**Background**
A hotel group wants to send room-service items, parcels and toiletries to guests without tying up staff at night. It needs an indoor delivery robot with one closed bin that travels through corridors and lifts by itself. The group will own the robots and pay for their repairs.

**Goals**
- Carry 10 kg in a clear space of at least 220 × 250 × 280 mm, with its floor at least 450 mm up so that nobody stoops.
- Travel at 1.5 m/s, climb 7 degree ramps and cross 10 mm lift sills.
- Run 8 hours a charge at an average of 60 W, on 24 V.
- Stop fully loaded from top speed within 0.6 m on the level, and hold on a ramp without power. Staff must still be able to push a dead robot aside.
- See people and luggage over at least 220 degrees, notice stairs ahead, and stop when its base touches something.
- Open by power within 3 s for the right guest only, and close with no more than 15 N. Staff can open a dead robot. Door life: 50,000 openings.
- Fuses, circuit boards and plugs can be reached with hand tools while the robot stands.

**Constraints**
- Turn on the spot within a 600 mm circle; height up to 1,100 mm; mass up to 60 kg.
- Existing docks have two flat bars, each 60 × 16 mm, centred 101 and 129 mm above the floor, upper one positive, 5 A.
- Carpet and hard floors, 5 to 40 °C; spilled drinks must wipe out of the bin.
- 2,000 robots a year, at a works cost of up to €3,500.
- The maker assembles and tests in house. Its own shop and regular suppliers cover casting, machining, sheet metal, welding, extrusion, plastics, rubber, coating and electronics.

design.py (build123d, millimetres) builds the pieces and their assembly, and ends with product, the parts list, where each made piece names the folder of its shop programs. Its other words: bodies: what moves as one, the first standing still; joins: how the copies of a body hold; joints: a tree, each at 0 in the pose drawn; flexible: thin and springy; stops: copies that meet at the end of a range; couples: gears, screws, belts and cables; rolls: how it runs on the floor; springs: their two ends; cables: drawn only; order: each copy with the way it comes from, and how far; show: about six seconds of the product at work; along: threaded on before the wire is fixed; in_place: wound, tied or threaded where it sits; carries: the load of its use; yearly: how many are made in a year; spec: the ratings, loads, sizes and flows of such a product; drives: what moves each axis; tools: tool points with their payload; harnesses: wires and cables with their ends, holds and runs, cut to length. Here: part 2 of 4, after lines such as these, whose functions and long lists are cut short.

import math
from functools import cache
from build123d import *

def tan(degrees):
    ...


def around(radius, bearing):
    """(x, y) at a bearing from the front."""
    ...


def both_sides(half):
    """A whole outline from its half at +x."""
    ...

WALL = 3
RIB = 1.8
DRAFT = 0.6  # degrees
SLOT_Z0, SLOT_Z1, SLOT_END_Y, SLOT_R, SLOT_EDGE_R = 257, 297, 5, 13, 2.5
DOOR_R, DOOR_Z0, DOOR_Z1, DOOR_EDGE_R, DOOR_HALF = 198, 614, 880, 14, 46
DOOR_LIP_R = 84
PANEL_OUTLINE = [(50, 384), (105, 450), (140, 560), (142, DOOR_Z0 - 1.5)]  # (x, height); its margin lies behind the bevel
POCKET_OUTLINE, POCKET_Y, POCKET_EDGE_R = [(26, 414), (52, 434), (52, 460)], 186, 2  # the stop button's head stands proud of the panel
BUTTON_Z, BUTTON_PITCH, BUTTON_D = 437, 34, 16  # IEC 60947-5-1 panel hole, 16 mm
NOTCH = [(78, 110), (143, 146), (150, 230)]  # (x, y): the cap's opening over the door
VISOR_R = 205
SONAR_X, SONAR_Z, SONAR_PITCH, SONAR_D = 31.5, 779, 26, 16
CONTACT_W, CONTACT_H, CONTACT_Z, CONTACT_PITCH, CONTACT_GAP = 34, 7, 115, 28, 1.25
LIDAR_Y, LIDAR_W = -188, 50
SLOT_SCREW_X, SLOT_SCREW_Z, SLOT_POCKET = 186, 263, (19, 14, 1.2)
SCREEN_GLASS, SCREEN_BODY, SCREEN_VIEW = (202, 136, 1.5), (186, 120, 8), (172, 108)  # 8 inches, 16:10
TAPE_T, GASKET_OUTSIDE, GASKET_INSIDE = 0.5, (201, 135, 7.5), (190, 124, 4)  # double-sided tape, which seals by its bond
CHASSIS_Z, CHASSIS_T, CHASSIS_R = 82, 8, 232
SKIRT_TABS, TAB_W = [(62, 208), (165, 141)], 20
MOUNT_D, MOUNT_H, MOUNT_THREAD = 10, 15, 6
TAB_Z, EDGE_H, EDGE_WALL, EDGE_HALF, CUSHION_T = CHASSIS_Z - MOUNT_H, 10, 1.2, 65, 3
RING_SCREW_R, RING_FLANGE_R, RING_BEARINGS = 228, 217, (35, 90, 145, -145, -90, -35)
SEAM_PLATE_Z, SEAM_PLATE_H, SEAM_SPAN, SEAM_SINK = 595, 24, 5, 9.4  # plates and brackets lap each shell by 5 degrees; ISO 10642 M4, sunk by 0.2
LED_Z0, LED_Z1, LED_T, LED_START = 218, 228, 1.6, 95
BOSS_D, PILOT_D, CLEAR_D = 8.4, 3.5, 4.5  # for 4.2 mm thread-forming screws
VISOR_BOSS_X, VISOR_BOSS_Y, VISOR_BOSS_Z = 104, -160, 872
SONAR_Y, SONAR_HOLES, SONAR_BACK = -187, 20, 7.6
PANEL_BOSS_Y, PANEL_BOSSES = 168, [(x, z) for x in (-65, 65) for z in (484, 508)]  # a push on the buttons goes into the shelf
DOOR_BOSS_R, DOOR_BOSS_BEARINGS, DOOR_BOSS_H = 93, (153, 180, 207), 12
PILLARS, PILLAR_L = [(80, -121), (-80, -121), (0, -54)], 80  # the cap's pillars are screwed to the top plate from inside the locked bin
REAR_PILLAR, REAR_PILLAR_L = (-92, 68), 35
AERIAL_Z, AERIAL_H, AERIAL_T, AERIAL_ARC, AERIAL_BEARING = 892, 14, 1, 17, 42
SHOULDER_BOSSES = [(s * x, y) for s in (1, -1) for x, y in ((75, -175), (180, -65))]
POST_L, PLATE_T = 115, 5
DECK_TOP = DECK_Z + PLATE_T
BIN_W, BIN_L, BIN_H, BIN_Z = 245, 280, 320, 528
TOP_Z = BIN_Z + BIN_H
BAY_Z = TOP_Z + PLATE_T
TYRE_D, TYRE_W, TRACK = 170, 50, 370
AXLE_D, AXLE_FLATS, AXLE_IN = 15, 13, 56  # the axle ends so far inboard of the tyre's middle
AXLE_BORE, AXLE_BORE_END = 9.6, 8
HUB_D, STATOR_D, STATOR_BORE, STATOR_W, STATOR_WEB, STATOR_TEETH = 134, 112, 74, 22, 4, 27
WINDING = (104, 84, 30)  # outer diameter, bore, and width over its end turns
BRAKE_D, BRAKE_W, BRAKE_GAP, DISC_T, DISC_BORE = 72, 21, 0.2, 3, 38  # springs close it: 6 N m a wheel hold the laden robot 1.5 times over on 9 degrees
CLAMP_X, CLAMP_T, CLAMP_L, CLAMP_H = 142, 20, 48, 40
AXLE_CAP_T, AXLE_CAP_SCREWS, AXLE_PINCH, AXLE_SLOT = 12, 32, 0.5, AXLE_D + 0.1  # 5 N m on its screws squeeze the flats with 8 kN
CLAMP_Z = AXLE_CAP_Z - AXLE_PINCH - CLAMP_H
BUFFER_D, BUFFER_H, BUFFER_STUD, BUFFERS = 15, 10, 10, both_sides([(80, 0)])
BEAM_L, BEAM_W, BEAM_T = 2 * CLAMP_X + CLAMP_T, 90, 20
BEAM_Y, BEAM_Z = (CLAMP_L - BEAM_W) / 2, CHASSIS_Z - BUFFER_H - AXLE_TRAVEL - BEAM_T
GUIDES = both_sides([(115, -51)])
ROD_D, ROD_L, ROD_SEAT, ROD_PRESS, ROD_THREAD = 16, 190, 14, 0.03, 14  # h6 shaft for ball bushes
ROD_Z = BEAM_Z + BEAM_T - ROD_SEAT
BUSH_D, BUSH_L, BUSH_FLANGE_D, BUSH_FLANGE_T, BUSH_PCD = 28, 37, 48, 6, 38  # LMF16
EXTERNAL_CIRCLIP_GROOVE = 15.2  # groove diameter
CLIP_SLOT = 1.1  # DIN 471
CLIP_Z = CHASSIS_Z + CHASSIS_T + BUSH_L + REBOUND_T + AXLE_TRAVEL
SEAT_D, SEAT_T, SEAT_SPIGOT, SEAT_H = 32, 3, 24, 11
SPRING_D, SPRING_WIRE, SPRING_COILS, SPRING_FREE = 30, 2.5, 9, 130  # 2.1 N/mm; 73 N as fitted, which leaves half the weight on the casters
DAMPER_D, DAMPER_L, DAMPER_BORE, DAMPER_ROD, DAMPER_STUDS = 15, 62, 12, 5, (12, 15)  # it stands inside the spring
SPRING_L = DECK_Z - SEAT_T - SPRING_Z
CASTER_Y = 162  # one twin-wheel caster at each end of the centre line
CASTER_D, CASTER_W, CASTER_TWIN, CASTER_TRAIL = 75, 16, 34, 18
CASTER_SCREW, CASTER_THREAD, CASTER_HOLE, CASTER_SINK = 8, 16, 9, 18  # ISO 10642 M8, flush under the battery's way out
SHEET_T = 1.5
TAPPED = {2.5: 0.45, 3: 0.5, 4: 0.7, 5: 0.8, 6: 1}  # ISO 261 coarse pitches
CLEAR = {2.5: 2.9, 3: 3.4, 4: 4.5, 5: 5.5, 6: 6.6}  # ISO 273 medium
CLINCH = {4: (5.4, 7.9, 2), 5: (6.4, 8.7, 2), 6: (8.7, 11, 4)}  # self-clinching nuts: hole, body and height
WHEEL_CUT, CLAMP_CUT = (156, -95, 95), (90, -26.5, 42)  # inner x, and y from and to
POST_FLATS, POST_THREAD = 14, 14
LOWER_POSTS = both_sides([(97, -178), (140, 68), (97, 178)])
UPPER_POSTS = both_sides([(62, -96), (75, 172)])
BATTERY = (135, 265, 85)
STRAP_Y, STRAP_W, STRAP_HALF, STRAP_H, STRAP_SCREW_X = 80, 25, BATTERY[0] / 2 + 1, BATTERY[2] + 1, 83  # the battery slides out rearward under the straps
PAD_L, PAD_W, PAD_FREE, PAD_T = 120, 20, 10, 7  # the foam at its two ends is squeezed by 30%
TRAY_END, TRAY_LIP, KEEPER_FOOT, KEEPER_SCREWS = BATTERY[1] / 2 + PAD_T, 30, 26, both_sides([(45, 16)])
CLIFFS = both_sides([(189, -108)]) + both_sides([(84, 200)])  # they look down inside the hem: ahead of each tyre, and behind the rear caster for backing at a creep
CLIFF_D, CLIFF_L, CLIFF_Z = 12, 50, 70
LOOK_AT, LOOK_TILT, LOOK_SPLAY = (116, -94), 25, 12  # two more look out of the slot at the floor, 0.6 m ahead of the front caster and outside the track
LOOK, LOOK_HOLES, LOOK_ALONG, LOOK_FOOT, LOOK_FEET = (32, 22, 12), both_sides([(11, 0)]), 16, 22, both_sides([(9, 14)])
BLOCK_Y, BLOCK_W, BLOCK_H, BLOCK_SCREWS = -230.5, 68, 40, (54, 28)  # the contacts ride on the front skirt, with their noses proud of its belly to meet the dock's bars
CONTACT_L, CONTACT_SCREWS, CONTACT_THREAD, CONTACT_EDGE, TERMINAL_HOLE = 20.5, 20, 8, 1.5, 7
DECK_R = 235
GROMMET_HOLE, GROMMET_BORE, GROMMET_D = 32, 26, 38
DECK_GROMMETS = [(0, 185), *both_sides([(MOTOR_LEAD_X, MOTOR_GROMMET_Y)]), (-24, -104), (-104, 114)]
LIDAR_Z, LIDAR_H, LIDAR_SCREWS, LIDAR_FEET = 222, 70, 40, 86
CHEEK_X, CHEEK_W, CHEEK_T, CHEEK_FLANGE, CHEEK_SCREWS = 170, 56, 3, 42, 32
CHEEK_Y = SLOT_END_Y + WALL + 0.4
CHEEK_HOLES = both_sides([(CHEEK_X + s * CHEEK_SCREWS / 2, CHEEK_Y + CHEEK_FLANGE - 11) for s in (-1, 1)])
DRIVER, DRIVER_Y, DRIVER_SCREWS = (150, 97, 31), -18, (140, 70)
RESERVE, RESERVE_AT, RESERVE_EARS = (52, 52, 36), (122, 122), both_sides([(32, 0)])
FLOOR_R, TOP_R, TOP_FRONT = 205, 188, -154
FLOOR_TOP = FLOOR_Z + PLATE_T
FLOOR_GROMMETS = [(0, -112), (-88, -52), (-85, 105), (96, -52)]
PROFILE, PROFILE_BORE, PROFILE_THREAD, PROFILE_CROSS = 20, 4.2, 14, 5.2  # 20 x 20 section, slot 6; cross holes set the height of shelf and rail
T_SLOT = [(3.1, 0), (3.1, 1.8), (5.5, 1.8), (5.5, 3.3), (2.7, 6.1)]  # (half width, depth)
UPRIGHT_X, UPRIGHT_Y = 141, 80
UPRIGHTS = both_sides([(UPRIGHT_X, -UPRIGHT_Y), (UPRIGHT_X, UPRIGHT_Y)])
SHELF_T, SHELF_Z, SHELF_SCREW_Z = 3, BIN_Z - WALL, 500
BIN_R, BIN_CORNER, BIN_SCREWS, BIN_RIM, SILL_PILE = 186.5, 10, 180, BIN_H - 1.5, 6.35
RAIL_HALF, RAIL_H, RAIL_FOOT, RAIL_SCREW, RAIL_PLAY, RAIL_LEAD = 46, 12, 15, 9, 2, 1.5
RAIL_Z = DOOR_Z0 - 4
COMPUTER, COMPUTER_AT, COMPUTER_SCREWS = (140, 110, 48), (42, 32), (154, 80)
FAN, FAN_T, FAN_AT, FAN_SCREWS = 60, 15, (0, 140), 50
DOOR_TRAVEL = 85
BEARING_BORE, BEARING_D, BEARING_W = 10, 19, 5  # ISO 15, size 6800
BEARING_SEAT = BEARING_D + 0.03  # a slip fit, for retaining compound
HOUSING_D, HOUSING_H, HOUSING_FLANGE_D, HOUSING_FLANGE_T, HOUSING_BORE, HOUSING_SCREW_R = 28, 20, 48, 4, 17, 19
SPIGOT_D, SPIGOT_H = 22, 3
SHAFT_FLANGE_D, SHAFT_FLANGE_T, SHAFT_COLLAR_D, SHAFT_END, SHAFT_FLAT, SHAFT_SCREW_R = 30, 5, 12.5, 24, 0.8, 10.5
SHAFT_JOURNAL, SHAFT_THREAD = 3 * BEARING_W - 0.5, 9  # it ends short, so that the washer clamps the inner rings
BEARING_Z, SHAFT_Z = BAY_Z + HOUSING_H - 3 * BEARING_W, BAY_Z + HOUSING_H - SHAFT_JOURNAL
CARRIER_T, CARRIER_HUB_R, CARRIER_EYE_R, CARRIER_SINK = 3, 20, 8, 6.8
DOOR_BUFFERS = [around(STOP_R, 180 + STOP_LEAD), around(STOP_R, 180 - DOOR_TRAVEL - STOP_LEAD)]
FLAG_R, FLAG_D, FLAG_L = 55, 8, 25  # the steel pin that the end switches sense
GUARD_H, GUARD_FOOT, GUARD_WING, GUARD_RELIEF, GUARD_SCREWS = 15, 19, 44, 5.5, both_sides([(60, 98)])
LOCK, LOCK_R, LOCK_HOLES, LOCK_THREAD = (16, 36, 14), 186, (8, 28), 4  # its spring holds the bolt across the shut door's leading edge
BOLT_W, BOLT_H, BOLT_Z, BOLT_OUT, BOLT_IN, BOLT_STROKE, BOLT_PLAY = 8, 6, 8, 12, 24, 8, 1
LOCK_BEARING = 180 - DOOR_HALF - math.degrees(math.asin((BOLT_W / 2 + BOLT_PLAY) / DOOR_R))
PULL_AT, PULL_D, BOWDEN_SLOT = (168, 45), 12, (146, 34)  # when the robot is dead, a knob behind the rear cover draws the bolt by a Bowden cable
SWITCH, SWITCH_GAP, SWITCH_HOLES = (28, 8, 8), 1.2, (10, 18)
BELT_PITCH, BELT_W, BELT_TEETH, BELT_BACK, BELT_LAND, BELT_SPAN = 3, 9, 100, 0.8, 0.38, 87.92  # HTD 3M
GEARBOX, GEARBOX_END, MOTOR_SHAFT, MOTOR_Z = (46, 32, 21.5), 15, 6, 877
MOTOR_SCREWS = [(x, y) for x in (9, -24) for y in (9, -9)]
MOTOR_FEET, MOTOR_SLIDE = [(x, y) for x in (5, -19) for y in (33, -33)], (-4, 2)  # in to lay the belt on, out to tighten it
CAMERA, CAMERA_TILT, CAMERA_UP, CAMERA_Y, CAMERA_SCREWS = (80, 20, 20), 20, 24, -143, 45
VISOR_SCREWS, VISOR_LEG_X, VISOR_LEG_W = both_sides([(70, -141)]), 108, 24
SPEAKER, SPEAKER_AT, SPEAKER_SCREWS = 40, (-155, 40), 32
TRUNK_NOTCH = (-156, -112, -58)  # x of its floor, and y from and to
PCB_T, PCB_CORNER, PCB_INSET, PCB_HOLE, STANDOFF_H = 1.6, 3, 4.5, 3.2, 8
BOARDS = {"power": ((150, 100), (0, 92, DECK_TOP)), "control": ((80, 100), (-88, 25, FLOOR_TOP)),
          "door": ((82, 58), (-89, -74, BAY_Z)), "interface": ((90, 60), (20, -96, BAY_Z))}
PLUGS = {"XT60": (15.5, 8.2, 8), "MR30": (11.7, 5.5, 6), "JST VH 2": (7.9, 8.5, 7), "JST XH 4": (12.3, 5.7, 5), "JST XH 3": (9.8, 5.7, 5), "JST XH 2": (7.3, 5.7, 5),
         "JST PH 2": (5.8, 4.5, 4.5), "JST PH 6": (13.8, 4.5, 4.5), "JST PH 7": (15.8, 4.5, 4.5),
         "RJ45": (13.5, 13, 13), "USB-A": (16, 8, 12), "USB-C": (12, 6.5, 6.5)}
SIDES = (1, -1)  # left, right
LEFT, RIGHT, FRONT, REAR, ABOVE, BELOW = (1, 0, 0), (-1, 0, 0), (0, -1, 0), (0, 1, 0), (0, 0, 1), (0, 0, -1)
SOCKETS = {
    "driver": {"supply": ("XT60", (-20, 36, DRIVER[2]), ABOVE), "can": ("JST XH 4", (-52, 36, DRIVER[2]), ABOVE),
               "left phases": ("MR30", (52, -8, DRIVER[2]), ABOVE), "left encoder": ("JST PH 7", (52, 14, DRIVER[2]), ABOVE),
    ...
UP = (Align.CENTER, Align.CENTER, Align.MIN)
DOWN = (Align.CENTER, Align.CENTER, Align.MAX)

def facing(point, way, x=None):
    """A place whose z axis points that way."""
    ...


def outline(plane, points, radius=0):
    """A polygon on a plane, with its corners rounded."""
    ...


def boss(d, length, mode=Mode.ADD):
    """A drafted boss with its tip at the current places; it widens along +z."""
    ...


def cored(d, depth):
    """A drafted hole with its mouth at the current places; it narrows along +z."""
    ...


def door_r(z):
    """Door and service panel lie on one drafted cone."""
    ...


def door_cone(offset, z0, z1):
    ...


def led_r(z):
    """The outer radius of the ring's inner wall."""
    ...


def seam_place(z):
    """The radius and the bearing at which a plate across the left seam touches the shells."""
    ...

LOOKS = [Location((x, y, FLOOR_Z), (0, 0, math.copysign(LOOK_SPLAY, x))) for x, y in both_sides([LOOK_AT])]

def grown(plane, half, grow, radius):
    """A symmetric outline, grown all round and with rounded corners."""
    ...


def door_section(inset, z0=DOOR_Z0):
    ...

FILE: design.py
def make_door():
    under = DOOR_Z1 - WALL
    with BuildPart() as door:
        revolve(door_section(0) - door_section(WALL, DOOR_Z0 - 1), revolution_arc=180)
        for side in (1, -1):  # side edges, with draft
            inward = (*around(1, 180 + side * (DOOR_HALF - 90)), tan(DRAFT))
            split(bisect_by=Plane((0, 0, DOOR_Z1), z_dir=inward))
        with Locations((0, 0, DOOR_Z1)):
            Cone(DOOR_LIP_R + 0.2, DOOR_LIP_R, WALL, align=DOWN, mode=Mode.SUBTRACT)
        for bearing in DOOR_BOSS_BEARINGS:  # ribs and bosses under the lip
            way = around(1, bearing)
            across = Plane((*around(DOOR_BOSS_R, bearing), 0), x_dir=(-way[1], way[0], 0), z_dir=(*way, 0))
            rib = both_sides([(RIB / 2 - 0.1, under - 7), (RIB / 2, under + 0.5)])
            blank = extrude(outline(across, rib), amount=DOOR_R - DOOR_BOSS_R, mode=Mode.PRIVATE)
            add(blank & revolve(door_section(WALL / 2), mode=Mode.PRIVATE))
        with Locations(*[(*around(DOOR_BOSS_R, b), DOOR_Z1 - DOOR_BOSS_H) for b in DOOR_BOSS_BEARINGS]):
            boss(BOSS_D, DOOR_BOSS_H - 1)
            cored(PILOT_D, DOOR_BOSS_H)
    return door.part


@cache
def panel_body(inset):
    """The service panel's cone with the buttons' pocket."""
    with BuildPart() as body:
        revolve(door_cone(-inset, SLOT_Z1, DOOR_Z1))
        loft([grown(Plane.XZ.offset(-y), POCKET_OUTLINE, inset - (DOOR_R - y) * tan(3), 8) for y in (POCKET_Y - inset, DOOR_R + 10)],
             ruled=True, mode=Mode.SUBTRACT)
        if not inset:
            fillet(body.faces().sort_by(SortBy.AREA)[-1].inner_wires()[0].edges(), POCKET_EDGE_R)
    return body.part


def make_service_panel():
    with BuildPart() as bosses:  # hollow struts
        with Locations(*[facing((x, PANEL_BOSS_Y, z), (0, 1, 0)) for x, z in PANEL_BOSSES]):
            boss(BOSS_D, 30)
            cored(PILOT_D, 30)
        add(panel_body(WALL / 2), mode=Mode.INTERSECT)
    with BuildPart() as panel:
        add(panel_body(0))
        add(panel_body(WALL), mode=Mode.SUBTRACT)
        loft([grown(Plane.XZ.offset(-y), PANEL_OUTLINE, (y - DOOR_R) * tan(DRAFT), 4) for y in (DOOR_R / 2, DOOR_R + 10)], ruled=True, mode=Mode.INTERSECT)
        add(bosses.part)
        with Locations(facing((0, POCKET_Y, BUTTON_Z), (0, 1, 0))), GridLocations(BUTTON_PITCH, 0, 3, 1):
            Cylinder(BUTTON_D / 2 + 0.1, WALL, align=DOWN, mode=Mode.SUBTRACT)
    return panel.part


def holes(points, d):
    """Round holes in the current sketch. Tapped holes are drawn at the thread's size."""
    with Locations(*points):
        Circle(d / 2, mode=Mode.SUBTRACT)


def grid(middle, spacing):
    return [(middle[0] + sx * spacing[0] / 2, middle[1] + sy * spacing[1] / 2) for sx in (-1, 1) for sy in (-1, 1)]


def board_holes(name):
    size, middle = BOARDS[name]
    return grid(middle, [v - 2 * PCB_INSET for v in size])


def bent_section(plane, points, t):
    """Sheet of thickness t to the left of a line of points, bent with an inner radius of t."""
    line = [Vector(*p) for p in points]
    ways = [(b - a).normalized() for a, b in zip(line, line[1:])]
    normals = [Vector(-w.Y, w.X) for w in ways]
    other = [p + (m + n) * t / (1 + m.dot(n)) for p, m, n in zip(line, [normals[0], *normals], [*normals, normals[-1]])]
    with BuildSketch(plane) as section:
        Polygon(*line, *reversed(other), align=None)
        for k in range(1, len(line) - 1):
            inner, outer = (other[k], line[k]) if ways[k - 1].cross(ways[k]).Z > 0 else (line[k], other[k])
            fillet(section.vertices().sort_by_distance(inner)[0], t)
            fillet(section.vertices().sort_by_distance(outer)[0], 2 * t)
    return section.sketch


def hat_section(plane, half, height, reach):
    """A bridge of thin sheet: inside half width and height, and how far its feet reach."""
    return bent_section(plane, [(-reach, 0), (-half, 0), (-half, height), (half, height), (half, 0), (reach, 0)], SHEET_T)


BUSH_HOLES = [around(BUSH_PCD / 2, b) for b in range(45, 360, 90)]
BUSH_SCREWS = [(x + u, y + v) for x, y in GUIDES for u, v in BUSH_HOLES]
CASTER_SCREWS = [(0, -CASTER_Y), (0, CASTER_Y)]
BATTERY_STOP_SCREWS = [(x, TRAY_END + y) for x, y in KEEPER_SCREWS]
STRAP_SCREWS = grid((0, 0), (2 * STRAP_SCREW_X, 2 * STRAP_Y))
SKIRT_SCREWS = [(x, s * y) for s in (-1, 1) for x, y in both_sides(SKIRT_TABS)]
RESERVE_SCREWS = [(RESERVE_AT[0] + x, RESERVE_AT[1] + y) for x, y in RESERVE_EARS]
LOOK_SCREWS = [tuple((place * Pos(x, y)).position)[:2] for place in LOOKS for x, y in LOOK_FEET]
LIDAR_FOOT_SCREWS = grid((0, LIDAR_Y), (LIDAR_FEET, 30))
HOUSING_SCREWS = [around(HOUSING_SCREW_R, b) for b in (0, 120, 240)]
SHAFT_SCREWS = [around(SHAFT_SCREW_R, b) for b in (60, 180, 300)]
SWITCH_AT = [Location((0, 0, BAY_Z), (0, 0, turn)) * Location((0, FLAG_R + FLAG_D / 2 + SWITCH_GAP + SWITCH[1] / 2, 0), (0, 0, flip))
             for turn, flip in ((0, 180), (-DOOR_TRAVEL, 0))]
SWITCH_SCREWS = [tuple((at * Pos(x, 0)).position)[:2] for at in SWITCH_AT for x in SWITCH_HOLES]
LOCK_AT = Location((*around(LOCK_R, LOCK_BEARING), BAY_Z), (0, 0, LOCK_BEARING))
LOCK_SCREWS = [around(LOCK_R - back, LOCK_BEARING) for back in LOCK_HOLES]


def make_chassis_plate():
    with BuildPart() as plate:
        with BuildSketch():
            Circle(CHASSIS_R)
            (wx, wy0, wy1), (ax, ay0, ay1), far = WHEEL_CUT, CLAMP_CUT, CHASSIS_R + 20
            for s in (1, -1):
                bay = [(far, wy0), (wx, wy0), (wx, ay0), (ax, ay0), (ax, ay1), (wx, ay1), (wx, wy1), (far, wy1)]
                add(outline(Plane.XY, [(s * x, y) for x, y in bay], 4), mode=Mode.SUBTRACT)
            holes(GUIDES, ROD_D + 3)
            holes(CLIFFS, CLIFF_D + 0.5)
            holes(LOWER_POSTS, CLEAR[6])
            holes(STRAP_SCREWS + BATTERY_STOP_SCREWS, 5)
            holes(BUFFERS + BUSH_SCREWS + SKIRT_SCREWS, 4)
        extrude(amount=CHASSIS_T)
        with Locations(*[(x, y, CHASSIS_T) for x, y in CASTER_SCREWS]):
            CounterSinkHole(CASTER_HOLE / 2, CASTER_SINK / 2, counter_sink_angle=90)
    return plate.part


def make_deck():
    with BuildPart() as deck:
        with BuildSketch():
            Circle(DECK_R)
            holes(DECK_GROMMETS, GROMMET_HOLE)
            holes(GUIDES, BUSH_D + 0.3)
            holes(LOWER_POSTS + UPPER_POSTS + CHEEK_HOLES, CLEAR[6])
            holes([around(RING_SCREW_R, b) for b in RING_BEARINGS] + SHOULDER_BOSSES + both_sides([(CLAMP_X, 0)]), CLEAR[4])
            holes(LIDAR_FOOT_SCREWS + grid((0, DRIVER_Y), DRIVER_SCREWS) + RESERVE_SCREWS + BUSH_SCREWS, 4)
            holes(board_holes("power"), 3)
            with Locations(*both_sides([(38, 185)])), GridLocations(16, 0, 2, 1):  # air from the open underside
                SlotOverall(48, 10, rotation=90, mode=Mode.SUBTRACT)
        extrude(amount=PLATE_T)
    return deck.part


def tapped_hole(d, depth):
    """A blind thread along -z at the current places, with the drilled hole running on."""
    core = round(d - TAPPED[d], 1)
    Cylinder(d / 2, depth, align=DOWN, mode=Mode.SUBTRACT)
    Cylinder(core / 2, depth + 3, align=DOWN, mode=Mode.SUBTRACT)
    with Locations((0, 0, -depth - 3)):
        Cone(0, core / 2, 0.3 * core, align=DOWN, mode=Mode.SUBTRACT)


def make_post():
    with BuildPart() as post:
        with BuildSketch():
            RegularPolygon(POST_FLATS / 2, 6, major_radius=False)
        extrude(amount=POST_L)
        r = POST_FLATS / 2 + 0.25
        revolve(outline(Plane.XZ, [(0, 0), (r, 0), (r + 1, 1), (r + 1, POST_L - 1), (r, POST_L), (0, POST_L)]), mode=Mode.INTERSECT)
        with Locations(facing((0, 0, 0), BELOW), facing((0, 0, POST_L), ABOVE)):
            tapped_hole(6, POST_THREAD)
    return post.part


CLAMP_SCREWS = [(x, s * AXLE_CAP_SCREWS / 2) for x in (CLAMP_X, -CLAMP_X) for s in (1, -1)]


def make_axle_beam():
    """Its underside lies on z = 0. A rebate at each end squares an axle block."""
    with BuildPart() as beam:
        with Locations((0, BEAM_Y)):
            Box(BEAM_L, BEAM_W, BEAM_T, align=UP)
        with Locations((0, BEAM_Y, CLAMP_Z - BEAM_Z)), GridLocations(2 * CLAMP_X, 0, 2, 1):
            Box(CLAMP_T, BEAM_W, BEAM_T, align=UP, mode=Mode.SUBTRACT)
        with Locations(*[(x, y, BEAM_T) for x, y in GUIDES]):
            CounterBoreHole(CLEAR[6] / 2, (ROD_D - ROD_PRESS) / 2, ROD_SEAT)
        chamfer(beam.edges().filter_by(GeomType.CIRCLE).group_by(Axis.Z)[-1], 0.5)
        with Locations(*CLAMP_SCREWS):
            Hole(CLEAR[6] / 2)
    return beam.part


def make_axle_block():
    with BuildPart() as block:
        Box(CLAMP_L, CLAMP_T, CLAMP_H, align=UP)
        with Locations((0, 0, CLAMP_H + AXLE_PINCH)):
            Box(AXLE_SLOT, CLAMP_T, AXLE_FLATS, align=DOWN, mode=Mode.SUBTRACT)
        with GridLocations(AXLE_CAP_SCREWS, 0, 2, 1):
            Hole(CLEAR[6] / 2)
    return block.part


def make_axle_cap():
    with BuildPart() as cap:
        Box(CLAMP_L, CLAMP_T, AXLE_CAP_T, align=UP)
        with GridLocations(AXLE_CAP_SCREWS, 0, 2, 1):
            Hole(6 / 2)
        Hole(4 / 2)
    return cap.part


def make_guide_rod():
    with BuildPart() as rod:
        Cylinder(ROD_D / 2, ROD_L, align=UP)
        chamfer(rod.edges().filter_by(GeomType.CIRCLE), 1)
        with BuildSketch(Plane.XZ):
            with Locations((EXTERNAL_CIRCLIP_GROOVE / 2, CLIP_Z - ROD_Z)):
                Rectangle(ROD_D, CLIP_SLOT, align=Align.MIN)
        revolve(mode=Mode.SUBTRACT)
        with Locations(facing((0, 0, 0), BELOW)):
            tapped_hole(6, ROD_THREAD)
    return rod.part


def make_spring_seat():
    rim, spigot = SEAT_D / 2, SEAT_SPIGOT / 2
    with BuildPart() as seat:
        revolve(outline(Plane.XZ, [(CLEAR[4] / 2, 0), (rim, 0), (rim - 0.1, SEAT_T), (spigot, SEAT_T), (spigot - 1, SEAT_H),
                                   (spigot - 2.6, SEAT_H), (spigot - 2.8, SEAT_T), (CLEAR[4] / 2, SEAT_T)]))
    return seat.part


def make_spring():
    with BuildPart() as spring:
        Cylinder(SPRING_D / 2, SPRING_L, align=UP)
        Hole(SPRING_D / 2 - SPRING_WIRE)
    return spring.part


def make_battery_tray():
    lip = -TRAY_END - SHEET_T
    with BuildPart() as tray:
        extrude(bent_section(Plane.YZ, [(lip, TRAY_LIP), (lip, 0), (BATTERY[1] / 2, 0)], SHEET_T), amount=BATTERY[0] / 2, both=True)
        with BuildSketch():  # ears under the straps' feet
            with GridLocations(0, 2 * STRAP_Y, 1, 2):
                RectangleRounded(2 * STRAP_SCREW_X + 18, STRAP_W, 3)
            holes(STRAP_SCREWS, CLEAR[5])
        extrude(amount=SHEET_T)
    return tray.part


def make_battery_stop():
    with BuildPart() as stop:
        extrude(bent_section(Plane.YZ, [(0, TRAY_LIP), (0, 0), (KEEPER_FOOT, 0)], SHEET_T), amount=BATTERY[0] / 2, both=True)
        with Locations(*KEEPER_SCREWS):
            Hole(CLEAR[5] / 2)
    return stop.part


def make_battery_strap():
    with BuildPart() as strap:
        extrude(hat_section(Plane.XZ, STRAP_HALF, STRAP_H, STRAP_SCREW_X + 9), amount=STRAP_W / 2, both=True)
        with GridLocations(2 * STRAP_SCREW_X, 0, 2, 1):
            Hole(CLEAR[5] / 2)
    return strap.part


def make_contact_block():
    """An insulating plate; the contacts stand on its face at z = 0."""
    with BuildPart() as block:
        with BuildSketch():
            RectangleRounded(BLOCK_W, BLOCK_H, 5)
            holes(grid((0, 0), BLOCK_SCREWS), CLEAR_D)
            holes(grid((0, 0), (CONTACT_SCREWS, CONTACT_PITCH)), CLEAR[3])
            holes([(0, s * CONTACT_PITCH / 2) for s in SIDES], TERMINAL_HOLE)
        extrude(amount=-WALL)
    return block.part


def make_contact():
    with BuildPart() as contact:
        with BuildSketch():
            SlotOverall(CONTACT_W, CONTACT_H)
        extrude(amount=CONTACT_L)
        fillet(contact.edges().group_by(Axis.Z)[-1], CONTACT_EDGE)
        with Locations(facing((0, 0, 0), BELOW)), GridLocations(CONTACT_SCREWS / 2, 0, 3, 1):  # the middle one takes the terminal post
            tapped_hole(3, CONTACT_THREAD)
    return contact.part


def make_lidar_bracket():
    with BuildPart() as bracket:
        extrude(hat_section(Plane.XZ, LIDAR_W / 2 + 5, LIDAR_Z - DECK_TOP - SHEET_T, LIDAR_FEET / 2 + 7), amount=LIDAR_W / 2, both=True)
        with GridLocations(LIDAR_SCREWS, LIDAR_SCREWS, 2, 2):
            Hole(CLEAR[3] / 2)
        with Locations(*[(x, y - LIDAR_Y) for x, y in LIDAR_FOOT_SCREWS]):
            Hole(CLEAR[4] / 2)
    return bracket.part


def make_neck_bracket():
    """A channel that carries the body across the end of the lidar's slot."""
    with BuildPart() as bracket:
        extrude(bent_section(Plane.YZ, [(CHEEK_FLANGE, POST_L), (0, POST_L), (0, 0), (CHEEK_FLANGE, 0)], CHEEK_T), amount=CHEEK_W / 2, both=True)
        with Locations((0, CHEEK_HOLES[0][1] - CHEEK_Y)), GridLocations(CHEEK_SCREWS, 0, 2, 1):
            Hole(CLINCH[6][0] / 2)
        with Locations(facing((0, 0, SLOT_SCREW_Z - DECK_TOP), REAR)), GridLocations(2 * (SLOT_SCREW_X - CHEEK_X), 0, 2, 1):
            Hole(CLINCH[4][0] / 2)
    return bracket.part


LOOK_SEAT = Rot(LOOK_TILT, 0, 0) * Pos(0, -LOOK_ALONG)  # in the bracket's frame


def make_sensor_bracket():
    """It hangs under the body floor, and the sensor under its sloping tongue."""
    tip = (LOOK_SEAT * Pos(0, -8)).position
    with BuildPart() as bracket:
        extrude(bent_section(Plane.YZ, [(LOOK_FOOT, 0), (0, 0), (tip.Y, tip.Z)], SHEET_T), amount=LOOK[0] / 2, both=True)
        with Locations(*LOOK_FEET):
            Hole(CLEAR[4] / 2)
        with Locations(LOOK_SEAT), Locations(*LOOK_HOLES):
            Hole(CLEAR[3] / 2)
    return bracket.part


def make_body_floor():
    with BuildPart() as floor:
        with BuildSketch():
            Circle(FLOOR_R)
            holes(FLOOR_GROMMETS, GROMMET_HOLE)
            holes([FAN_AT], FAN - 4)
            holes(UPPER_POSTS + CHEEK_HOLES, CLEAR[6])
            holes(UPRIGHTS, CLEAR[5])
            holes(SHOULDER_BOSSES, CLEAR[4])
            holes(grid(COMPUTER_AT, COMPUTER_SCREWS) + grid(FAN_AT, (FAN_SCREWS, FAN_SCREWS)) + LOOK_SCREWS, 4)
            holes(board_holes("control"), 3)
        extrude(amount=PLATE_T)
    return floor.part


def upright_section():
    with BuildSketch() as section:
        RectangleRounded(PROFILE, PROFILE, 1.5)
        with PolarLocations(0, 4):
            add(outline(Plane.XY, both_sides([(w, PROFILE / 2 - depth) for w, depth in T_SLOT])), mode=Mode.SUBTRACT)
        Circle(PROFILE_BORE / 2, mode=Mode.SUBTRACT)
    return section.sketch


UPRIGHT_HOLES = [z - FLOOR_TOP for z in (SHELF_SCREW_Z, RAIL_Z - RAIL_SCREW)]


def make_upright():
    with BuildPart() as upright:
        extrude(upright_section(), amount=TOP_Z - FLOOR_TOP)
        with Locations((0, 0, 0), (0, 0, TOP_Z - FLOOR_TOP)):
            Cylinder(5 / 2, 2 * PROFILE_THREAD, mode=Mode.SUBTRACT)
        with Locations(*[facing((0, 0, z), LEFT) for z in UPRIGHT_HOLES]):
            Hole(PROFILE_CROSS / 2)
    return upright.part


def make_shelf():
    """Its top lies on z = 0; two flanges go to the uprights, the third backs the service panel."""
    half, side, rear, bend = UPRIGHT_X - PROFILE / 2, UPRIGHT_Y + 20, 80, 2 * SHELF_T
    with BuildPart() as shelf:
        extrude(bent_section(Plane.XZ, [(half, -40), (half, 0), (-half, 0), (-half, -40)], SHELF_T), amount=side, both=True)
        extrude(bent_section(Plane.YZ, [(PANEL_BOSS_Y, -52), (PANEL_BOSS_Y, 0), (0, 0)], SHELF_T), amount=rear, both=True)
        extrude(outline(Plane.XY, both_sides([(rear, -side - 25), (half - bend, -side), (half - bend, side), (rear, PANEL_BOSS_Y - bend)])), amount=-SHELF_T)
        with GridLocations(BIN_SCREWS, BIN_SCREWS, 2, 2):
            Hole(CLINCH[4][0] / 2)
        with Locations(facing((0, 0, SHELF_SCREW_Z - SHELF_Z), LEFT)), GridLocations(2 * UPRIGHT_Y, 0, 2, 1):
            Hole(CLINCH[5][0] / 2)
        with Locations(UPPER_POSTS[0], UPPER_POSTS[-1]):  # way for the driver to the floor's screws
            Hole(7)
    return shelf.part


def seam_strap(z, front=(), rear=()):
    """A strap behind the left seam at this height, with a facet and a nut for each shell; it runs on through the points given. Its origin is on the barrel's axis."""
    r, bearing = seam_place(z)
    with BuildPart() as strap:
        facets = [around(r, bearing + k * SEAM_SPAN) for k in (-1, 0, 1)]
        extrude(bent_section(Plane.XY, [*front, *facets, *rear], SHEET_T), amount=SEAM_PLATE_H / 2, both=True)
        with Locations(*[Rot(0, 0, bearing + k * SEAM_SPAN / 2) * facing((0, -r, 0), FRONT) for k in (-1, 1)]):
            Hole(CLINCH[4][0] / 2, 2 * SHEET_T)
    return strap.part


def make_seam_plate():
    return seam_strap(SEAM_PLATE_Z)


def make_seam_bracket():
    """It ties barrel and rear cover to two uprights, under the shelf's screws."""
    x, heel, toe = UPRIGHT_X + PROFILE / 2 + SHEET_T, UPRIGHT_Y - 14, UPRIGHT_Y + PROFILE / 2
    with BuildPart() as bracket:
        add(seam_strap(SHELF_SCREW_Z, [(x, -toe), (x, -heel)], [(x, heel), (x, toe)]))
        with Locations(facing((x, 0, 0), LEFT)), GridLocations(2 * UPRIGHT_Y, 0, 2, 1):
            Hole(CLEAR[5] / 2)
    return bracket.part


@cache
def bin_body(grow, top=BIN_H):
    """The room in the bin, grown by so much. Its rear wall follows the door."""
    lean = tan(DRAFT)
    with BuildPart() as body:
        with BuildSketch(Plane.XY.offset(-grow)):
            with Locations((0, -BIN_L / 2 - grow)):
                RectangleRounded(BIN_W + 2 * grow, 2 * BIN_R, BIN_CORNER + grow, align=(Align.CENTER, Align.MIN))
        extrude(amount=top + grow)
        draft(body.faces().filter_by(Plane.XY, reverse=True), Plane.XY.offset(-grow), -DRAFT)
        with Locations((0, 0, -grow)):
            Cone(BIN_R + grow, BIN_R + grow + (top + grow) * lean, top + grow, align=UP, rotation=(0, 0, -90), mode=Mode.INTERSECT)
        fillet(body.edges().group_by(Axis.Z)[0], 4 + grow)
    return body.part


def make_bin_liner():
    sill = DOOR_Z0 - BIN_Z + 12
    with BuildPart() as liner:
        add(bin_body(WALL, BIN_RIM))
        add(bin_body(0), mode=Mode.SUBTRACT)
        mouth = [(BIN_L / 2 - 2, sill), (BIN_L, sill), (BIN_L, BIN_H + 20), (BIN_L / 2 - 6, BIN_H + 20)]
        extrude(outline(Plane.YZ, mouth), amount=BIN_W, both=True, mode=Mode.SUBTRACT)
        with GridLocations(BIN_SCREWS, BIN_SCREWS, 2, 2):
            Hole(CLEAR[4] / 2)
    return liner.part


def make_lower_rail():
    """A curved guide for the door's inner face, on two slotted feet. Its origin is on the door's axis, under the web."""
    back, face = UPRIGHT_X + PROFILE / 2, door_r(RAIL_Z) - WALL - RAIL_PLAY
    top = WALL + RAIL_H
    with BuildPart() as guide:
        section = [(face - WALL, 0), (face, 0), (face - top * tan(DRAFT), top), (face - WALL + 0.3, top)]
        revolve(outline(Plane.XZ.rotated((0, 0, -RAIL_HALF)), section), revolution_arc=2 * RAIL_HALF)
        for side in (1, -1):  # lead-ins
            ramp = Plane((*around(face - RAIL_LEAD, 90 + side * RAIL_HALF), 0), z_dir=(*around(1, 90 + side * (RAIL_HALF + 4)), tan(DRAFT)))
            split(bisect_by=ramp, keep=Keep.BOTTOM)
        with BuildSketch():
            Circle(face - 1)
            split(bisect_by=Plane.YZ.offset(back))
            holes([PULL_AT], PULL_D + 0.5)
        extrude(amount=WALL)
        with BuildSketch(Plane.YZ.offset(back)):
            with GridLocations(2 * UPRIGHT_Y, 0, 2, 1):
                add(outline(Plane.XY, both_sides([(PROFILE / 2, 0), (PROFILE / 2 - 1, -RAIL_FOOT)])))
                add(outline(Plane.XY, both_sides([(CLEAR[5] / 2 - 0.1, 3 - RAIL_SCREW), (CLEAR[5] / 2 + 0.1, -RAIL_FOOT)])), mode=Mode.SUBTRACT)
        extrude(amount=WALL + 1)
        root = back + WALL + 0.06
        extrude(outline(Plane.XZ, [(root, 0), (root - RAIL_FOOT * tan(DRAFT), -RAIL_FOOT), (root + 2, -RAIL_FOOT), (root + 2, 0)]),
                amount=DOOR_R, both=True, mode=Mode.SUBTRACT)
    return guide.part


def make_top_plate():
    with BuildPart() as plate:
        with BuildSketch():
            Circle(TOP_R)
            split(bisect_by=Plane.XZ.offset(-TOP_FRONT), keep=Keep.BOTTOM)
            add(grown(Plane.XY, NOTCH, 0, 20), mode=Mode.SUBTRACT)
            x, y0, y1 = TRUNK_NOTCH
            add(outline(Plane.XY, [(x + 22, y0 - 22), (x, y0 + 12), (x, y1), (x - 50, y1), (x - 50, y0 - 22)], 6), mode=Mode.SUBTRACT)
            with Locations(BOWDEN_SLOT):
                SlotOverall(32, 8, rotation=-45, mode=Mode.SUBTRACT)
            holes([SPEAKER_AT], SPEAKER - 8)
            holes(UPRIGHTS, CLEAR[5])
            holes(PILLARS, CLEAR[6])
            holes([(0, 0)], SPIGOT_D + 0.2)
            holes([*DOOR_BUFFERS, REAR_PILLAR], CLEAR[4])
            holes(LOCK_SCREWS, CLEAR[3])
            holes(HOUSING_SCREWS + GUARD_SCREWS + VISOR_SCREWS + [(x - BELT_SPAN, y) for x, y in MOTOR_FEET], 4)
            holes(board_holes("door") + board_holes("interface") + grid(SPEAKER_AT, (SPEAKER_SCREWS, SPEAKER_SCREWS)) + SWITCH_SCREWS, 3)
        extrude(amount=PLATE_T)
    return plate.part


def make_finger_guard():
    """A fence along the top plate's notch: it keeps hands out of the door's drive while the door is open."""
    corner, rear = Vector(NOTCH[0]), Vector(REAR)
    along = (Vector(NOTCH[1]) - corner).normalized()
    out, end, bend = Vector(-along.Y, along.X), corner + along * GUARD_WING, 2 * SHEET_T
    mitre, angle = (rear + out) / (1 + rear.dot(out)), [(-GUARD_FOOT, 0), (0, 0), (0, GUARD_H)]
    with BuildPart() as guard:
        extrude(bent_section(Plane(end, x_dir=out, z_dir=along), angle, SHEET_T), amount=GUARD_WING - GUARD_RELIEF, dir=-along)
        mirror(about=Plane.YZ)
        extrude(bent_section(Plane((0, corner.Y), x_dir=REAR, z_dir=LEFT), angle, SHEET_T), amount=corner.X - GUARD_RELIEF, both=True)
        foot = [corner - mitre * GUARD_FOOT, end - out * GUARD_FOOT, end - out * bend, corner - mitre * bend]
        extrude(outline(Plane.XY, both_sides([(p.X, p.Y) for p in foot])), amount=SHEET_T)
        with Locations(LOCK_AT * Pos(0, LOCK[1] / 2, -BAY_Z)):  # room for the lock
            Box(LOCK[0] + 2, LOCK[1] + 2, LOCK[2], mode=Mode.SUBTRACT)
        with Locations(*GUARD_SCREWS):
            Hole(CLEAR[4] / 2)
    return guard.part


def make_bearing_housing():
    with BuildPart() as housing:
        Cylinder(HOUSING_FLANGE_D / 2, HOUSING_FLANGE_T, align=UP)
        Cylinder(HOUSING_D / 2, HOUSING_H, align=UP)
        Cylinder(SPIGOT_D / 2, SPIGOT_H, align=DOWN)
        chamfer(housing.edges().group_by(Axis.Z)[0], 0.5)
        with Locations((0, 0, HOUSING_H)):
            CounterBoreHole(HOUSING_BORE / 2, BEARING_SEAT / 2, 3 * BEARING_W)
        chamfer(housing.edges().group_by(Axis.Z)[-1], 0.5)
        with Locations(*HOUSING_SCREWS):
            Hole(CLEAR[4] / 2)
    return housing.part


SHAFT_SEAT = DOOR_Z1 - SHAFT_Z  # the carrier's seat, from the shaft's lower end

def make_door_shaft():
    with BuildPart() as shaft:
        Cylinder(BEARING_BORE / 2, SHAFT_SEAT + SHAFT_END, align=UP)
        chamfer(shaft.edges().filter_by(GeomType.CIRCLE), 0.5)
        with Locations((0, 0, SHAFT_SEAT)):
            Cylinder(SHAFT_COLLAR_D / 2, SHAFT_SEAT - SHAFT_JOURNAL, align=DOWN)
            Cylinder(SHAFT_FLANGE_D / 2, SHAFT_FLANGE_T, align=DOWN)
        with Locations((0, SHAFT_FLAT - BEARING_BORE / 2, SHAFT_SEAT + CARRIER_T)):  # flat for the pulley's set screw
            Box(BEARING_BORE, BEARING_BORE, SHAFT_END, align=(Align.CENTER, Align.MAX, Align.MIN), mode=Mode.SUBTRACT)
        with Locations(*SHAFT_SCREWS):
            Hole(3 / 2)
        with Locations(facing((0, 0, 0), BELOW)):
            tapped_hole(4, SHAFT_THREAD)
    return shaft.part


def make_door_carrier():
    eyes = [around(DOOR_BOSS_R, b) for b in DOOR_BOSS_BEARINGS]
    rim, edge = DOOR_BOSS_R + CARRIER_EYE_R, DOOR_BOSS_BEARINGS[0] - 6
    with BuildPart() as carrier:
        with BuildSketch() as plan:
            with BuildLine():
                hub = ThreePointArc((CARRIER_HUB_R, 0), (0, -CARRIER_HUB_R), (-CARRIER_HUB_R, 0))
                arc = ThreePointArc(around(rim, -edge), (0, rim), around(rim, edge))
                Line(hub @ 1, arc @ 0)
                Line(arc @ 1, hub @ 0)
            make_face()
            fillet(plan.vertices().group_by(Axis.Y)[-1], 5)
            holes([(0, 0)], BEARING_BORE + 0.2)
            holes([*eyes, (0, FLAG_R)], CLEAR_D)
            holes(both_sides([(22, 68)]), 24)
        extrude(amount=CARRIER_T)
        with Locations(*[(x, y, CARRIER_T) for x, y in SHAFT_SCREWS]):
            CounterSinkHole(CLEAR[3] / 2, CARRIER_SINK / 2, counter_sink_angle=90)  # ISO 10642 M3
    return carrier.part


def make_motor_bracket():
    """Its origin lies under the motor's shaft; slots in its feet tighten the belt."""
    with BuildPart() as bracket:
        extrude(hat_section(Plane.YZ.offset(GEARBOX_END - GEARBOX[0] / 2), 20, MOTOR_Z - BAY_Z, 40), amount=GEARBOX[0] / 2 - 0.5, both=True)
        Hole(MOTOR_SHAFT)
        with Locations(*MOTOR_SCREWS):
            Hole(CLEAR[3] / 2)
        with BuildSketch():
            with Locations(*[(x + sum(MOTOR_SLIDE) / 2, y) for x, y in MOTOR_FEET]):
                SlotCenterToCenter(MOTOR_SLIDE[1] - MOTOR_SLIDE[0], CLEAR[4])
        extrude(amount=SHEET_T, mode=Mode.SUBTRACT)
    return bracket.part


CAMERA_SEAT = Location((0, CAMERA_Y, 0), (90 + CAMERA_TILT, 0, 0)) * Pos(0, CAMERA_UP)  # in the bracket's frame


def make_camera_bracket():
    """Two upright legs carry the visor, and the leaning one between them the camera."""
    back, tip = CAMERA_Y + 14, (CAMERA_SEAT * Pos(0, 8)).position
    with BuildPart() as bracket:
        extrude(bent_section(Plane.YZ, [(tip.Y, tip.Z), (CAMERA_Y, 0), (back, 0)], SHEET_T), amount=CAMERA_SCREWS / 2 + 8, both=True)
        for x in (VISOR_LEG_X, -VISOR_LEG_X):
            leg = [(VISOR_BOSS_Y, VISOR_BOSS_Z - BAY_Z + 8), (VISOR_BOSS_Y, 0), (CAMERA_Y, 0)]
            extrude(bent_section(Plane.YZ.offset(x), leg, SHEET_T), amount=VISOR_LEG_W / 2, both=True)
        wing, notch = VISOR_LEG_X + VISOR_LEG_W / 2, CAMERA_SCREWS / 2 + 11
        extrude(outline(Plane.XY, both_sides([(wing, back), (wing, CAMERA_Y - 7), (notch, CAMERA_Y - 7), (notch, CAMERA_Y + 5)])), amount=SHEET_T)
        with Locations(*VISOR_SCREWS):
            Hole(CLEAR[4] / 2)
        with Locations(*[facing((x, VISOR_BOSS_Y, VISOR_BOSS_Z - BAY_Z), FRONT) for x in (VISOR_BOSS_X, -VISOR_BOSS_X)]):
            Hole(CLEAR_D / 2)
        with Locations(CAMERA_SEAT), GridLocations(CAMERA_SCREWS, 0, 2, 1):
            Hole(CLEAR[3] / 2, SHEET_T)
    return bracket.part


def bare_board(name):
    size = BOARDS[name][0]
    with BuildPart() as board:
        with BuildSketch():
            RectangleRounded(*size, PCB_CORNER)
            holes(grid((0, 0), [v - 2 * PCB_INSET for v in size]), PCB_HOLE)
        extrude(amount=PCB_T)
    return board.part


def make_power_board():
    return bare_board("power")


def make_control_board():
    return bare_board("control")


def make_door_board():
    return bare_board("door")


def turned(*profile):
    """A round part from its (radius, z) profile."""
    with BuildPart() as part:
        revolve(outline(Plane.XZ, list(profile)))
    return part.part


def sleeve(outer, bore, length, z=0):
    return turned((bore / 2, z), (outer / 2, z), (outer / 2, z + length), (bore / 2, z + length))


def sockets(unit, shroud=0):
    """The unit's sockets in the current part; with a shroud they stand on it as housings of their own."""
    for plug, mouth, way in SOCKETS[unit].values():
        w, h, depth = PLUGS[plug]
        with Locations(facing(mouth, way)):
            if shroud:
                Box(w + 2 * shroud, h + 2 * shroud, depth + 2.5, align=DOWN)
            Box(w + 0.3, h + 0.3, depth + 0.2, align=DOWN, mode=Mode.SUBTRACT)
            with Locations((0, 0, -1)):
                Box(w / 2, 1, depth, align=DOWN)  # contacts


def make_hub_axle():
    """The hub motor's parts lie about z, which points outboard from the tyre's middle."""
    with BuildPart() as axle:
        add(turned((AXLE_BORE / 2, -AXLE_IN), (AXLE_D / 2, -AXLE_IN), (AXLE_D / 2, -14), (10, -14), (10, 12),
                   (AXLE_D / 2, 12), (AXLE_D / 2, 21), (0, 21), (0, -AXLE_BORE_END), (AXLE_BORE / 2, -AXLE_BORE_END)))
        with Locations((0, 0, -AXLE_IN)), GridLocations(0, AXLE_FLATS + 4, 1, 2):
            Box(AXLE_D, 4, AXLE_IN - TRACK / 2 + CLAMP_X + CLAMP_T / 2, align=UP, mode=Mode.SUBTRACT)
    return axle.part


def make_hub_stator():
    with BuildPart() as stator:
        with BuildSketch():
            Circle(STATOR_D / 2)
            Circle(STATOR_BORE / 2, mode=Mode.SUBTRACT)
            with PolarLocations(STATOR_D / 2, STATOR_TEETH):
                Rectangle(30, 2.5, mode=Mode.SUBTRACT)
        extrude(amount=STATOR_W / 2, both=True)
        add(sleeve(STATOR_BORE, 20, STATOR_WEB, -STATOR_W / 2))
        add(sleeve(*WINDING, -WINDING[2] / 2))
    return stator.part


def make_hub_encoder():
    return sleeve(56, 20, PCB_T, -13)


BRAKE_FACE = STATOR_WEB - STATOR_W / 2 + BRAKE_W


def make_hub_brake():
    """Coil, springs and armature as one ring"""
    back, step = BRAKE_FACE - BRAKE_W, DISC_BORE / 2 + 1
    return turned((10, back), (BRAKE_D / 2, back), (BRAKE_D / 2, BRAKE_FACE), (step, BRAKE_FACE), (step, 11.5), (10, 11.5))


def make_hub_brake_disc():
    return sleeve(BRAKE_D, DISC_BORE, DISC_T, BRAKE_FACE + BRAKE_GAP)


def make_hub_magnets():
    return sleeve(STATOR_D + 8, STATOR_D + 1.5, STATOR_W, -STATOR_W / 2)


def make_hub_shell():
    rim, inner, side = HUB_D / 2, STATOR_D / 2 + 4, TYRE_W / 2
    return turned((inner, 6 - side), (rim, 6 - side), (rim, side - 3), (30, side), (0, side), (0, 22), (14, 22), (14, 21), (16, 21), (16, 12),
                  (DISC_BORE / 2, 12), (DISC_BORE / 2, 20), (inner, 18))


def make_hub_cover():
    side = TYRE_W / 2
    return turned((8.5, -side), (30, -side), (HUB_D / 2, 3 - side), (HUB_D / 2, 6 - side), (20, 6 - side), (19, -14), (16, -14), (16, -23), (8.5, -23))


def make_hub_bearing():
    return sleeve(32, AXLE_D + 0.06, 9)


def make_tyre():
    with BuildPart() as tyre:
        with BuildSketch(Plane.XZ) as section:
            with Locations((HUB_D / 2, 0)):
                Rectangle((TYRE_D - HUB_D) / 2, TYRE_W - 2, align=(Align.MIN, Align.CENTER))
            fillet(section.vertices().group_by(Axis.X)[-1], 14)
            with Locations((TYRE_D / 2, 0)), GridLocations(0, 12, 1, 2):
                Rectangle(4, 2, mode=Mode.SUBTRACT)
        revolve()
    return tyre.part


CASTER_AXLE = CASTER_D / 2 - CHASSIS_Z  # from the caster's seat


def make_caster_stem():
    bore = CASTER_SCREW / 2
    return turned((0, -CASTER_THREAD), (bore, -CASTER_THREAD), (bore, 0), (20, 0), (21, -1), (21, -4), (6.5, -4), (6.5, -28), (7.5, -28), (7.5, -31), (0, -31))


def make_caster_body():
    with BuildPart() as body:
        add(sleeve(42, 0, 2, -6.1))
        web = [(-14, -5), (21, -5), (CASTER_TRAIL + 20, -22), (CASTER_TRAIL + 14, CASTER_AXLE - 10), (CASTER_TRAIL - 12, CASTER_AXLE - 10), (-14, -36)]
        extrude(outline(Plane.YZ, web, 3), amount=(CASTER_TWIN - CASTER_W) / 2 - 0.2, both=True)
        with Locations(facing((0, CASTER_TRAIL, CASTER_AXLE), LEFT)):
            Cylinder(4, CASTER_TWIN + CASTER_W - 2)
            with Locations(*[(0, 0, s * ((CASTER_TWIN + CASTER_W) / 2 - 1.8)) for s in (1, -1)]):
                Cylinder(7, 2)
        add(turned((0, 0), (6.55, 0), (6.55, -27.9), (7.6, -27.9), (7.6, -31.2), (0, -31.2)), mode=Mode.SUBTRACT)
    return body.part


def make_caster_wheel():
    with BuildPart() as wheel:
        Cylinder(CASTER_D / 2, CASTER_W)
        fillet(wheel.edges().filter_by(GeomType.CIRCLE), 4)
        with Locations((0, 0, CASTER_W / 2)):
            CounterBoreHole(4.05, CASTER_D / 2 - 9, 3)
    return wheel.part


def make_ball_bush():
    """The back of its flange lies on z = 0."""
    with BuildPart() as bush:
        Cylinder(BUSH_D / 2, BUSH_L, align=UP)
        chamfer(bush.edges().group_by(Axis.Z)[-1], 0.5)
        Cylinder(BUSH_FLANGE_D / 2, BUSH_FLANGE_T, align=UP)
        Hole(ROD_D / 2 + 0.02)
        with Locations(*BUSH_HOLES):
            Hole(CLEAR[4] / 2)
    return bush.part


def make_skirt_mount():
    """It hangs from z = 0 by its stud."""
    floor = MOUNT_THREAD - MOUNT_H
    return turned((0, MOUNT_THREAD), (2, MOUNT_THREAD), (2, 0), (MOUNT_D / 2, 0), (MOUNT_D / 2, -MOUNT_H), (2, -MOUNT_H), (2, floor), (0, floor))


def make_damper():
    """Its foot lies on z = 0."""
    r, bore, rod, stud = DAMPER_D / 2, DAMPER_BORE / 2, DAMPER_ROD / 2 + 0.05, DAMPER_STUDS[0]
    return turned((0, -stud), (2, -stud), (2, 0), (r, 0), (r, DAMPER_L - 1), (r - 1, DAMPER_L), (rod, DAMPER_L), (rod, DAMPER_L - 7), (bore, DAMPER_L - 7), (bore, 14), (0, 14))


def make_damper_rod():
    """It hangs from its collar at z = 0."""
    rod, piston, stud, end = DAMPER_ROD / 2, DAMPER_BORE / 2 - 0.05, DAMPER_STUDS[1], 32 - SPRING_L
    return turned((0, stud), (2, stud), (2, 0), (5, 0), (5, -4), (rod, -4), (rod, end + 5), (piston, end + 5), (piston, end), (0, end))


def make_bumper_switch():
    """A hollow safety edge on the chassis plate's front arc; its contact strips are left out"""
    with BuildPart() as edge:
        with BuildSketch(Plane.XZ.rotated((0, 0, -90 - EDGE_HALF))) as section:
            with Locations((CHASSIS_R + EDGE_H / 2, CHASSIS_T / 2)):
                Rectangle(EDGE_H, CHASSIS_T)
                fillet(section.vertices().group_by(Axis.X)[-1], 3.5)
                SlotOverall(EDGE_H - 2 * EDGE_WALL, CHASSIS_T - 2 * EDGE_WALL, mode=Mode.SUBTRACT)
        revolve(revolution_arc=2 * EDGE_HALF)
    return edge.part


def make_bumper_cushion():
    return sleeve(2 * (DECK_R + CUSHION_T), 2 * DECK_R, PLATE_T)


def make_look_ahead_sensor():
    """Its top lies on z = 0, and it looks toward -y."""
    with BuildPart() as sensor:
        Box(*LOOK, align=DOWN)
        fillet(sensor.edges().filter_by(Axis.Z), 2)
        with Locations(*LOOK_HOLES):
            Cylinder(3 / 2, 6, align=DOWN, mode=Mode.SUBTRACT)
        with Locations((0, -LOOK[1] / 2, -LOOK[2] / 2)):
            Box(18, 1, 8, mode=Mode.SUBTRACT)
    return sensor.part


def make_cliff_sensor():
    """Its lens looks down from z = 0."""
    return turned((0, 1), (4.5, 1), (4.5, 0), (CLIFF_D / 2, 0), (CLIFF_D / 2, CLIFF_L - 8), (5, CLIFF_L - 8), (4, CLIFF_L), (0, CLIFF_L))


def make_buffer():
    return turned((0, BUFFER_H), (BUFFER_D / 2, BUFFER_H), (BUFFER_D / 2, 0), (2, 0), (2, -BUFFER_STUD), (0, -BUFFER_STUD))


def make_battery():
    with BuildPart() as battery:
        Box(*BATTERY, align=UP)
        fillet(battery.edges(), 4)
    return battery.part


def make_reserve_battery():
    with BuildPart() as pack:
        Box(*RESERVE, align=UP)
        fillet(pack.edges().filter_by(Axis.Z), 6)
        Box(2 * RESERVE_EARS[0][0] + 12, 16, 3, align=UP)
        with Locations(*RESERVE_EARS):
            Hole(CLEAR[4] / 2)
    return pack.part


def make_battery_pad():
    with BuildPart() as pad:
        with BuildSketch():
            RectangleRounded(PAD_L, PAD_W, 2)
        extrude(amount=-PAD_FREE)
    return pad.part


def make_motor_driver():
    with BuildPart() as driver:
        Box(DRIVER[0], DRIVER[1], 3, align=UP)
        Box(DRIVER[0] - 20, *DRIVER[1:], align=UP)
        with GridLocations(*DRIVER_SCREWS, 2, 2):
            Hole(CLEAR[4] / 2)
        with Locations((0, 0, DRIVER[2])), GridLocations(7, 0, 9, 1):
            Box(3, 44, 2, mode=Mode.SUBTRACT)
        sockets("driver")
    return driver.part


def make_computer():
    with BuildPart() as computer:
        Box(COMPUTER_SCREWS[0] + 10, COMPUTER[1], 3, align=UP)
        Box(*COMPUTER, align=UP)
        with GridLocations(*COMPUTER_SCREWS, 2, 2):
            Hole(CLEAR[4] / 2)
        with Locations((0, 0, COMPUTER[2])), GridLocations(8, 0, 17, 1):
            Box(5, COMPUTER[1], 10, align=DOWN, mode=Mode.SUBTRACT)
        sockets("computer")
    return computer.part


AERIAL_SOCKETS = [(34, -12, PCB_T + 1.2), (22, -22, PCB_T + 1.2)]


def make_interface_board():
    with BuildPart() as board:
        add(bare_board("interface"))
        with Locations((2, -4, PCB_T)):
            Box(26, 26, 8, align=UP)
            with Locations((0, 0, 8)), GridLocations(4, 0, 6, 1):
                Box(2.4, 26, 12, mode=Mode.SUBTRACT)
        with Locations((31, 8, PCB_T)):
            Box(20, 24, 3, align=UP)
        with Locations(*AERIAL_SOCKETS):
            Cylinder(1, 1.2, align=DOWN)
        sockets("interface", shroud=1.5)
    return board.part


def make_fan():
    with BuildPart() as fan:
        with BuildSketch():
            RectangleRounded(FAN, FAN, 4)
            Circle(FAN / 2 - 1.5, mode=Mode.SUBTRACT)
            Circle(13)
            holes(grid((0, 0), (FAN_SCREWS, FAN_SCREWS)), CLEAR[4])
        extrude(amount=FAN_T)
        with PolarLocations(0, 2, 45, 180):
            Box(FAN - 1, 3, 2, align=UP)
        with Locations((0, 0, FAN_T / 2 + 1)), PolarLocations(19, 7):
            Box(15, 13, 1, rotation=(40, 0, 0))
    return fan.part


def make_lidar():
    with BuildPart() as lidar:
        Box(LIDAR_W, LIDAR_W, LIDAR_H / 2, align=UP)
        fillet(lidar.edges().filter_by(Axis.Z), 3)
        with GridLocations(LIDAR_SCREWS, LIDAR_SCREWS, 2, 2):
            Cylinder(3 / 2, 6, align=UP, mode=Mode.SUBTRACT)
    return lidar.part


def make_lidar_head():
    with BuildPart() as head:
        add(turned((0, LIDAR_H / 2), (24, LIDAR_H / 2), (22.5, LIDAR_H - 2), (21, LIDAR_H), (0, LIDAR_H)))
        back = both_sides([(14, 14), (LIDAR_W / 2, LIDAR_W / 2)])  # the housing in its blind sector
        extrude(outline(Plane.XY.offset(LIDAR_H / 2), back, 1), amount=LIDAR_H / 2 - 2)
    return head.part


def make_led_strip():
    """Its adhesive back lies on the ring's inner wall."""
    with BuildPart() as strip:
        section = [(led_r(z) + t, z) for z, t in ((LED_Z0, 0), (LED_Z1, 0), (LED_Z1, LED_T), (LED_Z0, LED_T))]
        revolve(outline(Plane.XZ.rotated((0, 0, LED_START)), section), revolution_arc=359)
    return strip.part


def make_screen():
    """Its face lies on z = 0."""
    with BuildPart() as screen:
        with BuildSketch():
            RectangleRounded(*SCREEN_GLASS[:2], 8)
        extrude(amount=-SCREEN_GLASS[2])
        Box(*SCREEN_BODY, align=DOWN)
        Box(*SCREEN_VIEW, 1, align=DOWN, mode=Mode.SUBTRACT)
    return screen.part


def make_display():
    with BuildPart() as display:
        Box(*SCREEN_VIEW, 1, align=DOWN)
    return display.part


def make_screen_gasket():
    with BuildPart() as gasket:
        with BuildSketch():
            RectangleRounded(*GASKET_OUTSIDE)
            RectangleRounded(*GASKET_INSIDE, mode=Mode.SUBTRACT)
        extrude(amount=TAPE_T)
    return gasket.part


def make_depth_camera():
    """Its back lies on z = 0."""
    with BuildPart() as camera:
        Box(*CAMERA, align=UP)
        fillet(camera.edges().filter_by(Axis.X), 2)
        with GridLocations(CAMERA_SCREWS, 0, 2, 1):
            Cylinder(3 / 2, 6, align=UP, mode=Mode.SUBTRACT)
        with Locations((0, 0, CAMERA[2])), GridLocations(22, 0, 3, 1):
            Cylinder(5, 2, mode=Mode.SUBTRACT)
        sockets("camera")
    return camera.part


def make_sonar():
    with BuildPart() as sonar:
        Box(46, 27, PCB_T, align=DOWN)
        with GridLocations(0, SONAR_HOLES, 1, 2):
            Hole(PCB_HOLE / 2)
        with GridLocations(SONAR_PITCH, 0, 2, 1):
            add(turned((0, 0), (SONAR_D / 2, 0), (SONAR_D / 2, 12), (SONAR_D / 2 - 1.5, 12), (SONAR_D / 2 - 1.5, 11), (0, 11)))
        Box(12, 6, SONAR_BACK, align=DOWN)  # the lead's clamp
    return sonar.part


def make_speaker():
    with BuildPart() as speaker:
        with BuildSketch():
            RectangleRounded(SPEAKER, SPEAKER, 4)
            holes(grid((0, 0), (SPEAKER_SCREWS, SPEAKER_SCREWS)), CLEAR[3])
        extrude(amount=1.5)
        add(turned((0, 1.5), (18, 1.5), (11, 10), (11, 18), (0, 18)))
        Cone(16, 5, 6, align=UP, mode=Mode.SUBTRACT)
    return speaker.part


def make_aerial():
    """A foil that follows the inside of the visor."""
    with BuildPart() as aerial:
        with BuildSketch(Plane.XZ.rotated((0, 0, -90 - AERIAL_ARC / 2))):
            with Locations((VISOR_R - WALL - AERIAL_T / 2, 0)):
                Rectangle(AERIAL_T, AERIAL_H)
        revolve(revolution_arc=AERIAL_ARC)
    return aerial.part


BUTTON_BACK = 26


def make_button_body():
    """The panel's face lies on z = 0."""
    return turned((0, 1), (7.5, 1), (7.5, 5), (10, 5), (11, 0), (BUTTON_D / 2, 0), (BUTTON_D / 2, -14), (7, -14), (7, -BUTTON_BACK), (0, -BUTTON_BACK))


def make_button_head():
    return turned((0, 1), (7.3, 1), (7.3, 6.5), (5, 7.5), (0, 8))


def make_stop_head():
    return turned((0, 1), (6, 1), (6, 11), (20, 11), (20, 20), (16, 25), (0, 27))


def make_end_switch():
    """An inductive switch; it senses beside its origin, and its lead leaves toward +x."""
    with BuildPart() as switch:
        with Locations((SWITCH[0] / 2 - 4, 0)):
            Box(*SWITCH, align=UP)
        with Locations(*[(x, 0) for x in SWITCH_HOLES]):
            Hole(PCB_HOLE / 2)
    return switch.part


def make_door_lock():
    """Its origin is the foot of its face, and the bolt comes out toward -y. Coil and spring are left out"""
    with BuildPart() as lock:
        Box(*LOCK, align=(Align.CENTER, Align.MIN, Align.MIN))
        with Locations(facing((0, 0, BOLT_Z), REAR)):
            Box(BOLT_W + 0.2, BOLT_H + 0.2, BOLT_IN, align=UP, mode=Mode.SUBTRACT)
            with Locations((0, 0, BOLT_IN - 2)):
                Box(BOLT_W + 4.2, BOLT_H + 0.2, BOLT_STROKE + 2, align=UP, mode=Mode.SUBTRACT)
        with Locations(*[(0, back) for back in LOCK_HOLES]):
            Cylinder(3 / 2, LOCK_THREAD, align=UP, mode=Mode.SUBTRACT)
    return lock.part


def make_lock_bolt():
    with BuildPart() as bolt:
        with Locations(facing((0, BOLT_IN, BOLT_Z), FRONT)):
            Box(BOLT_W, BOLT_H, BOLT_IN + BOLT_OUT, align=UP)
            Box(BOLT_W + 4, BOLT_H, 2, align=UP)
    return bolt.part
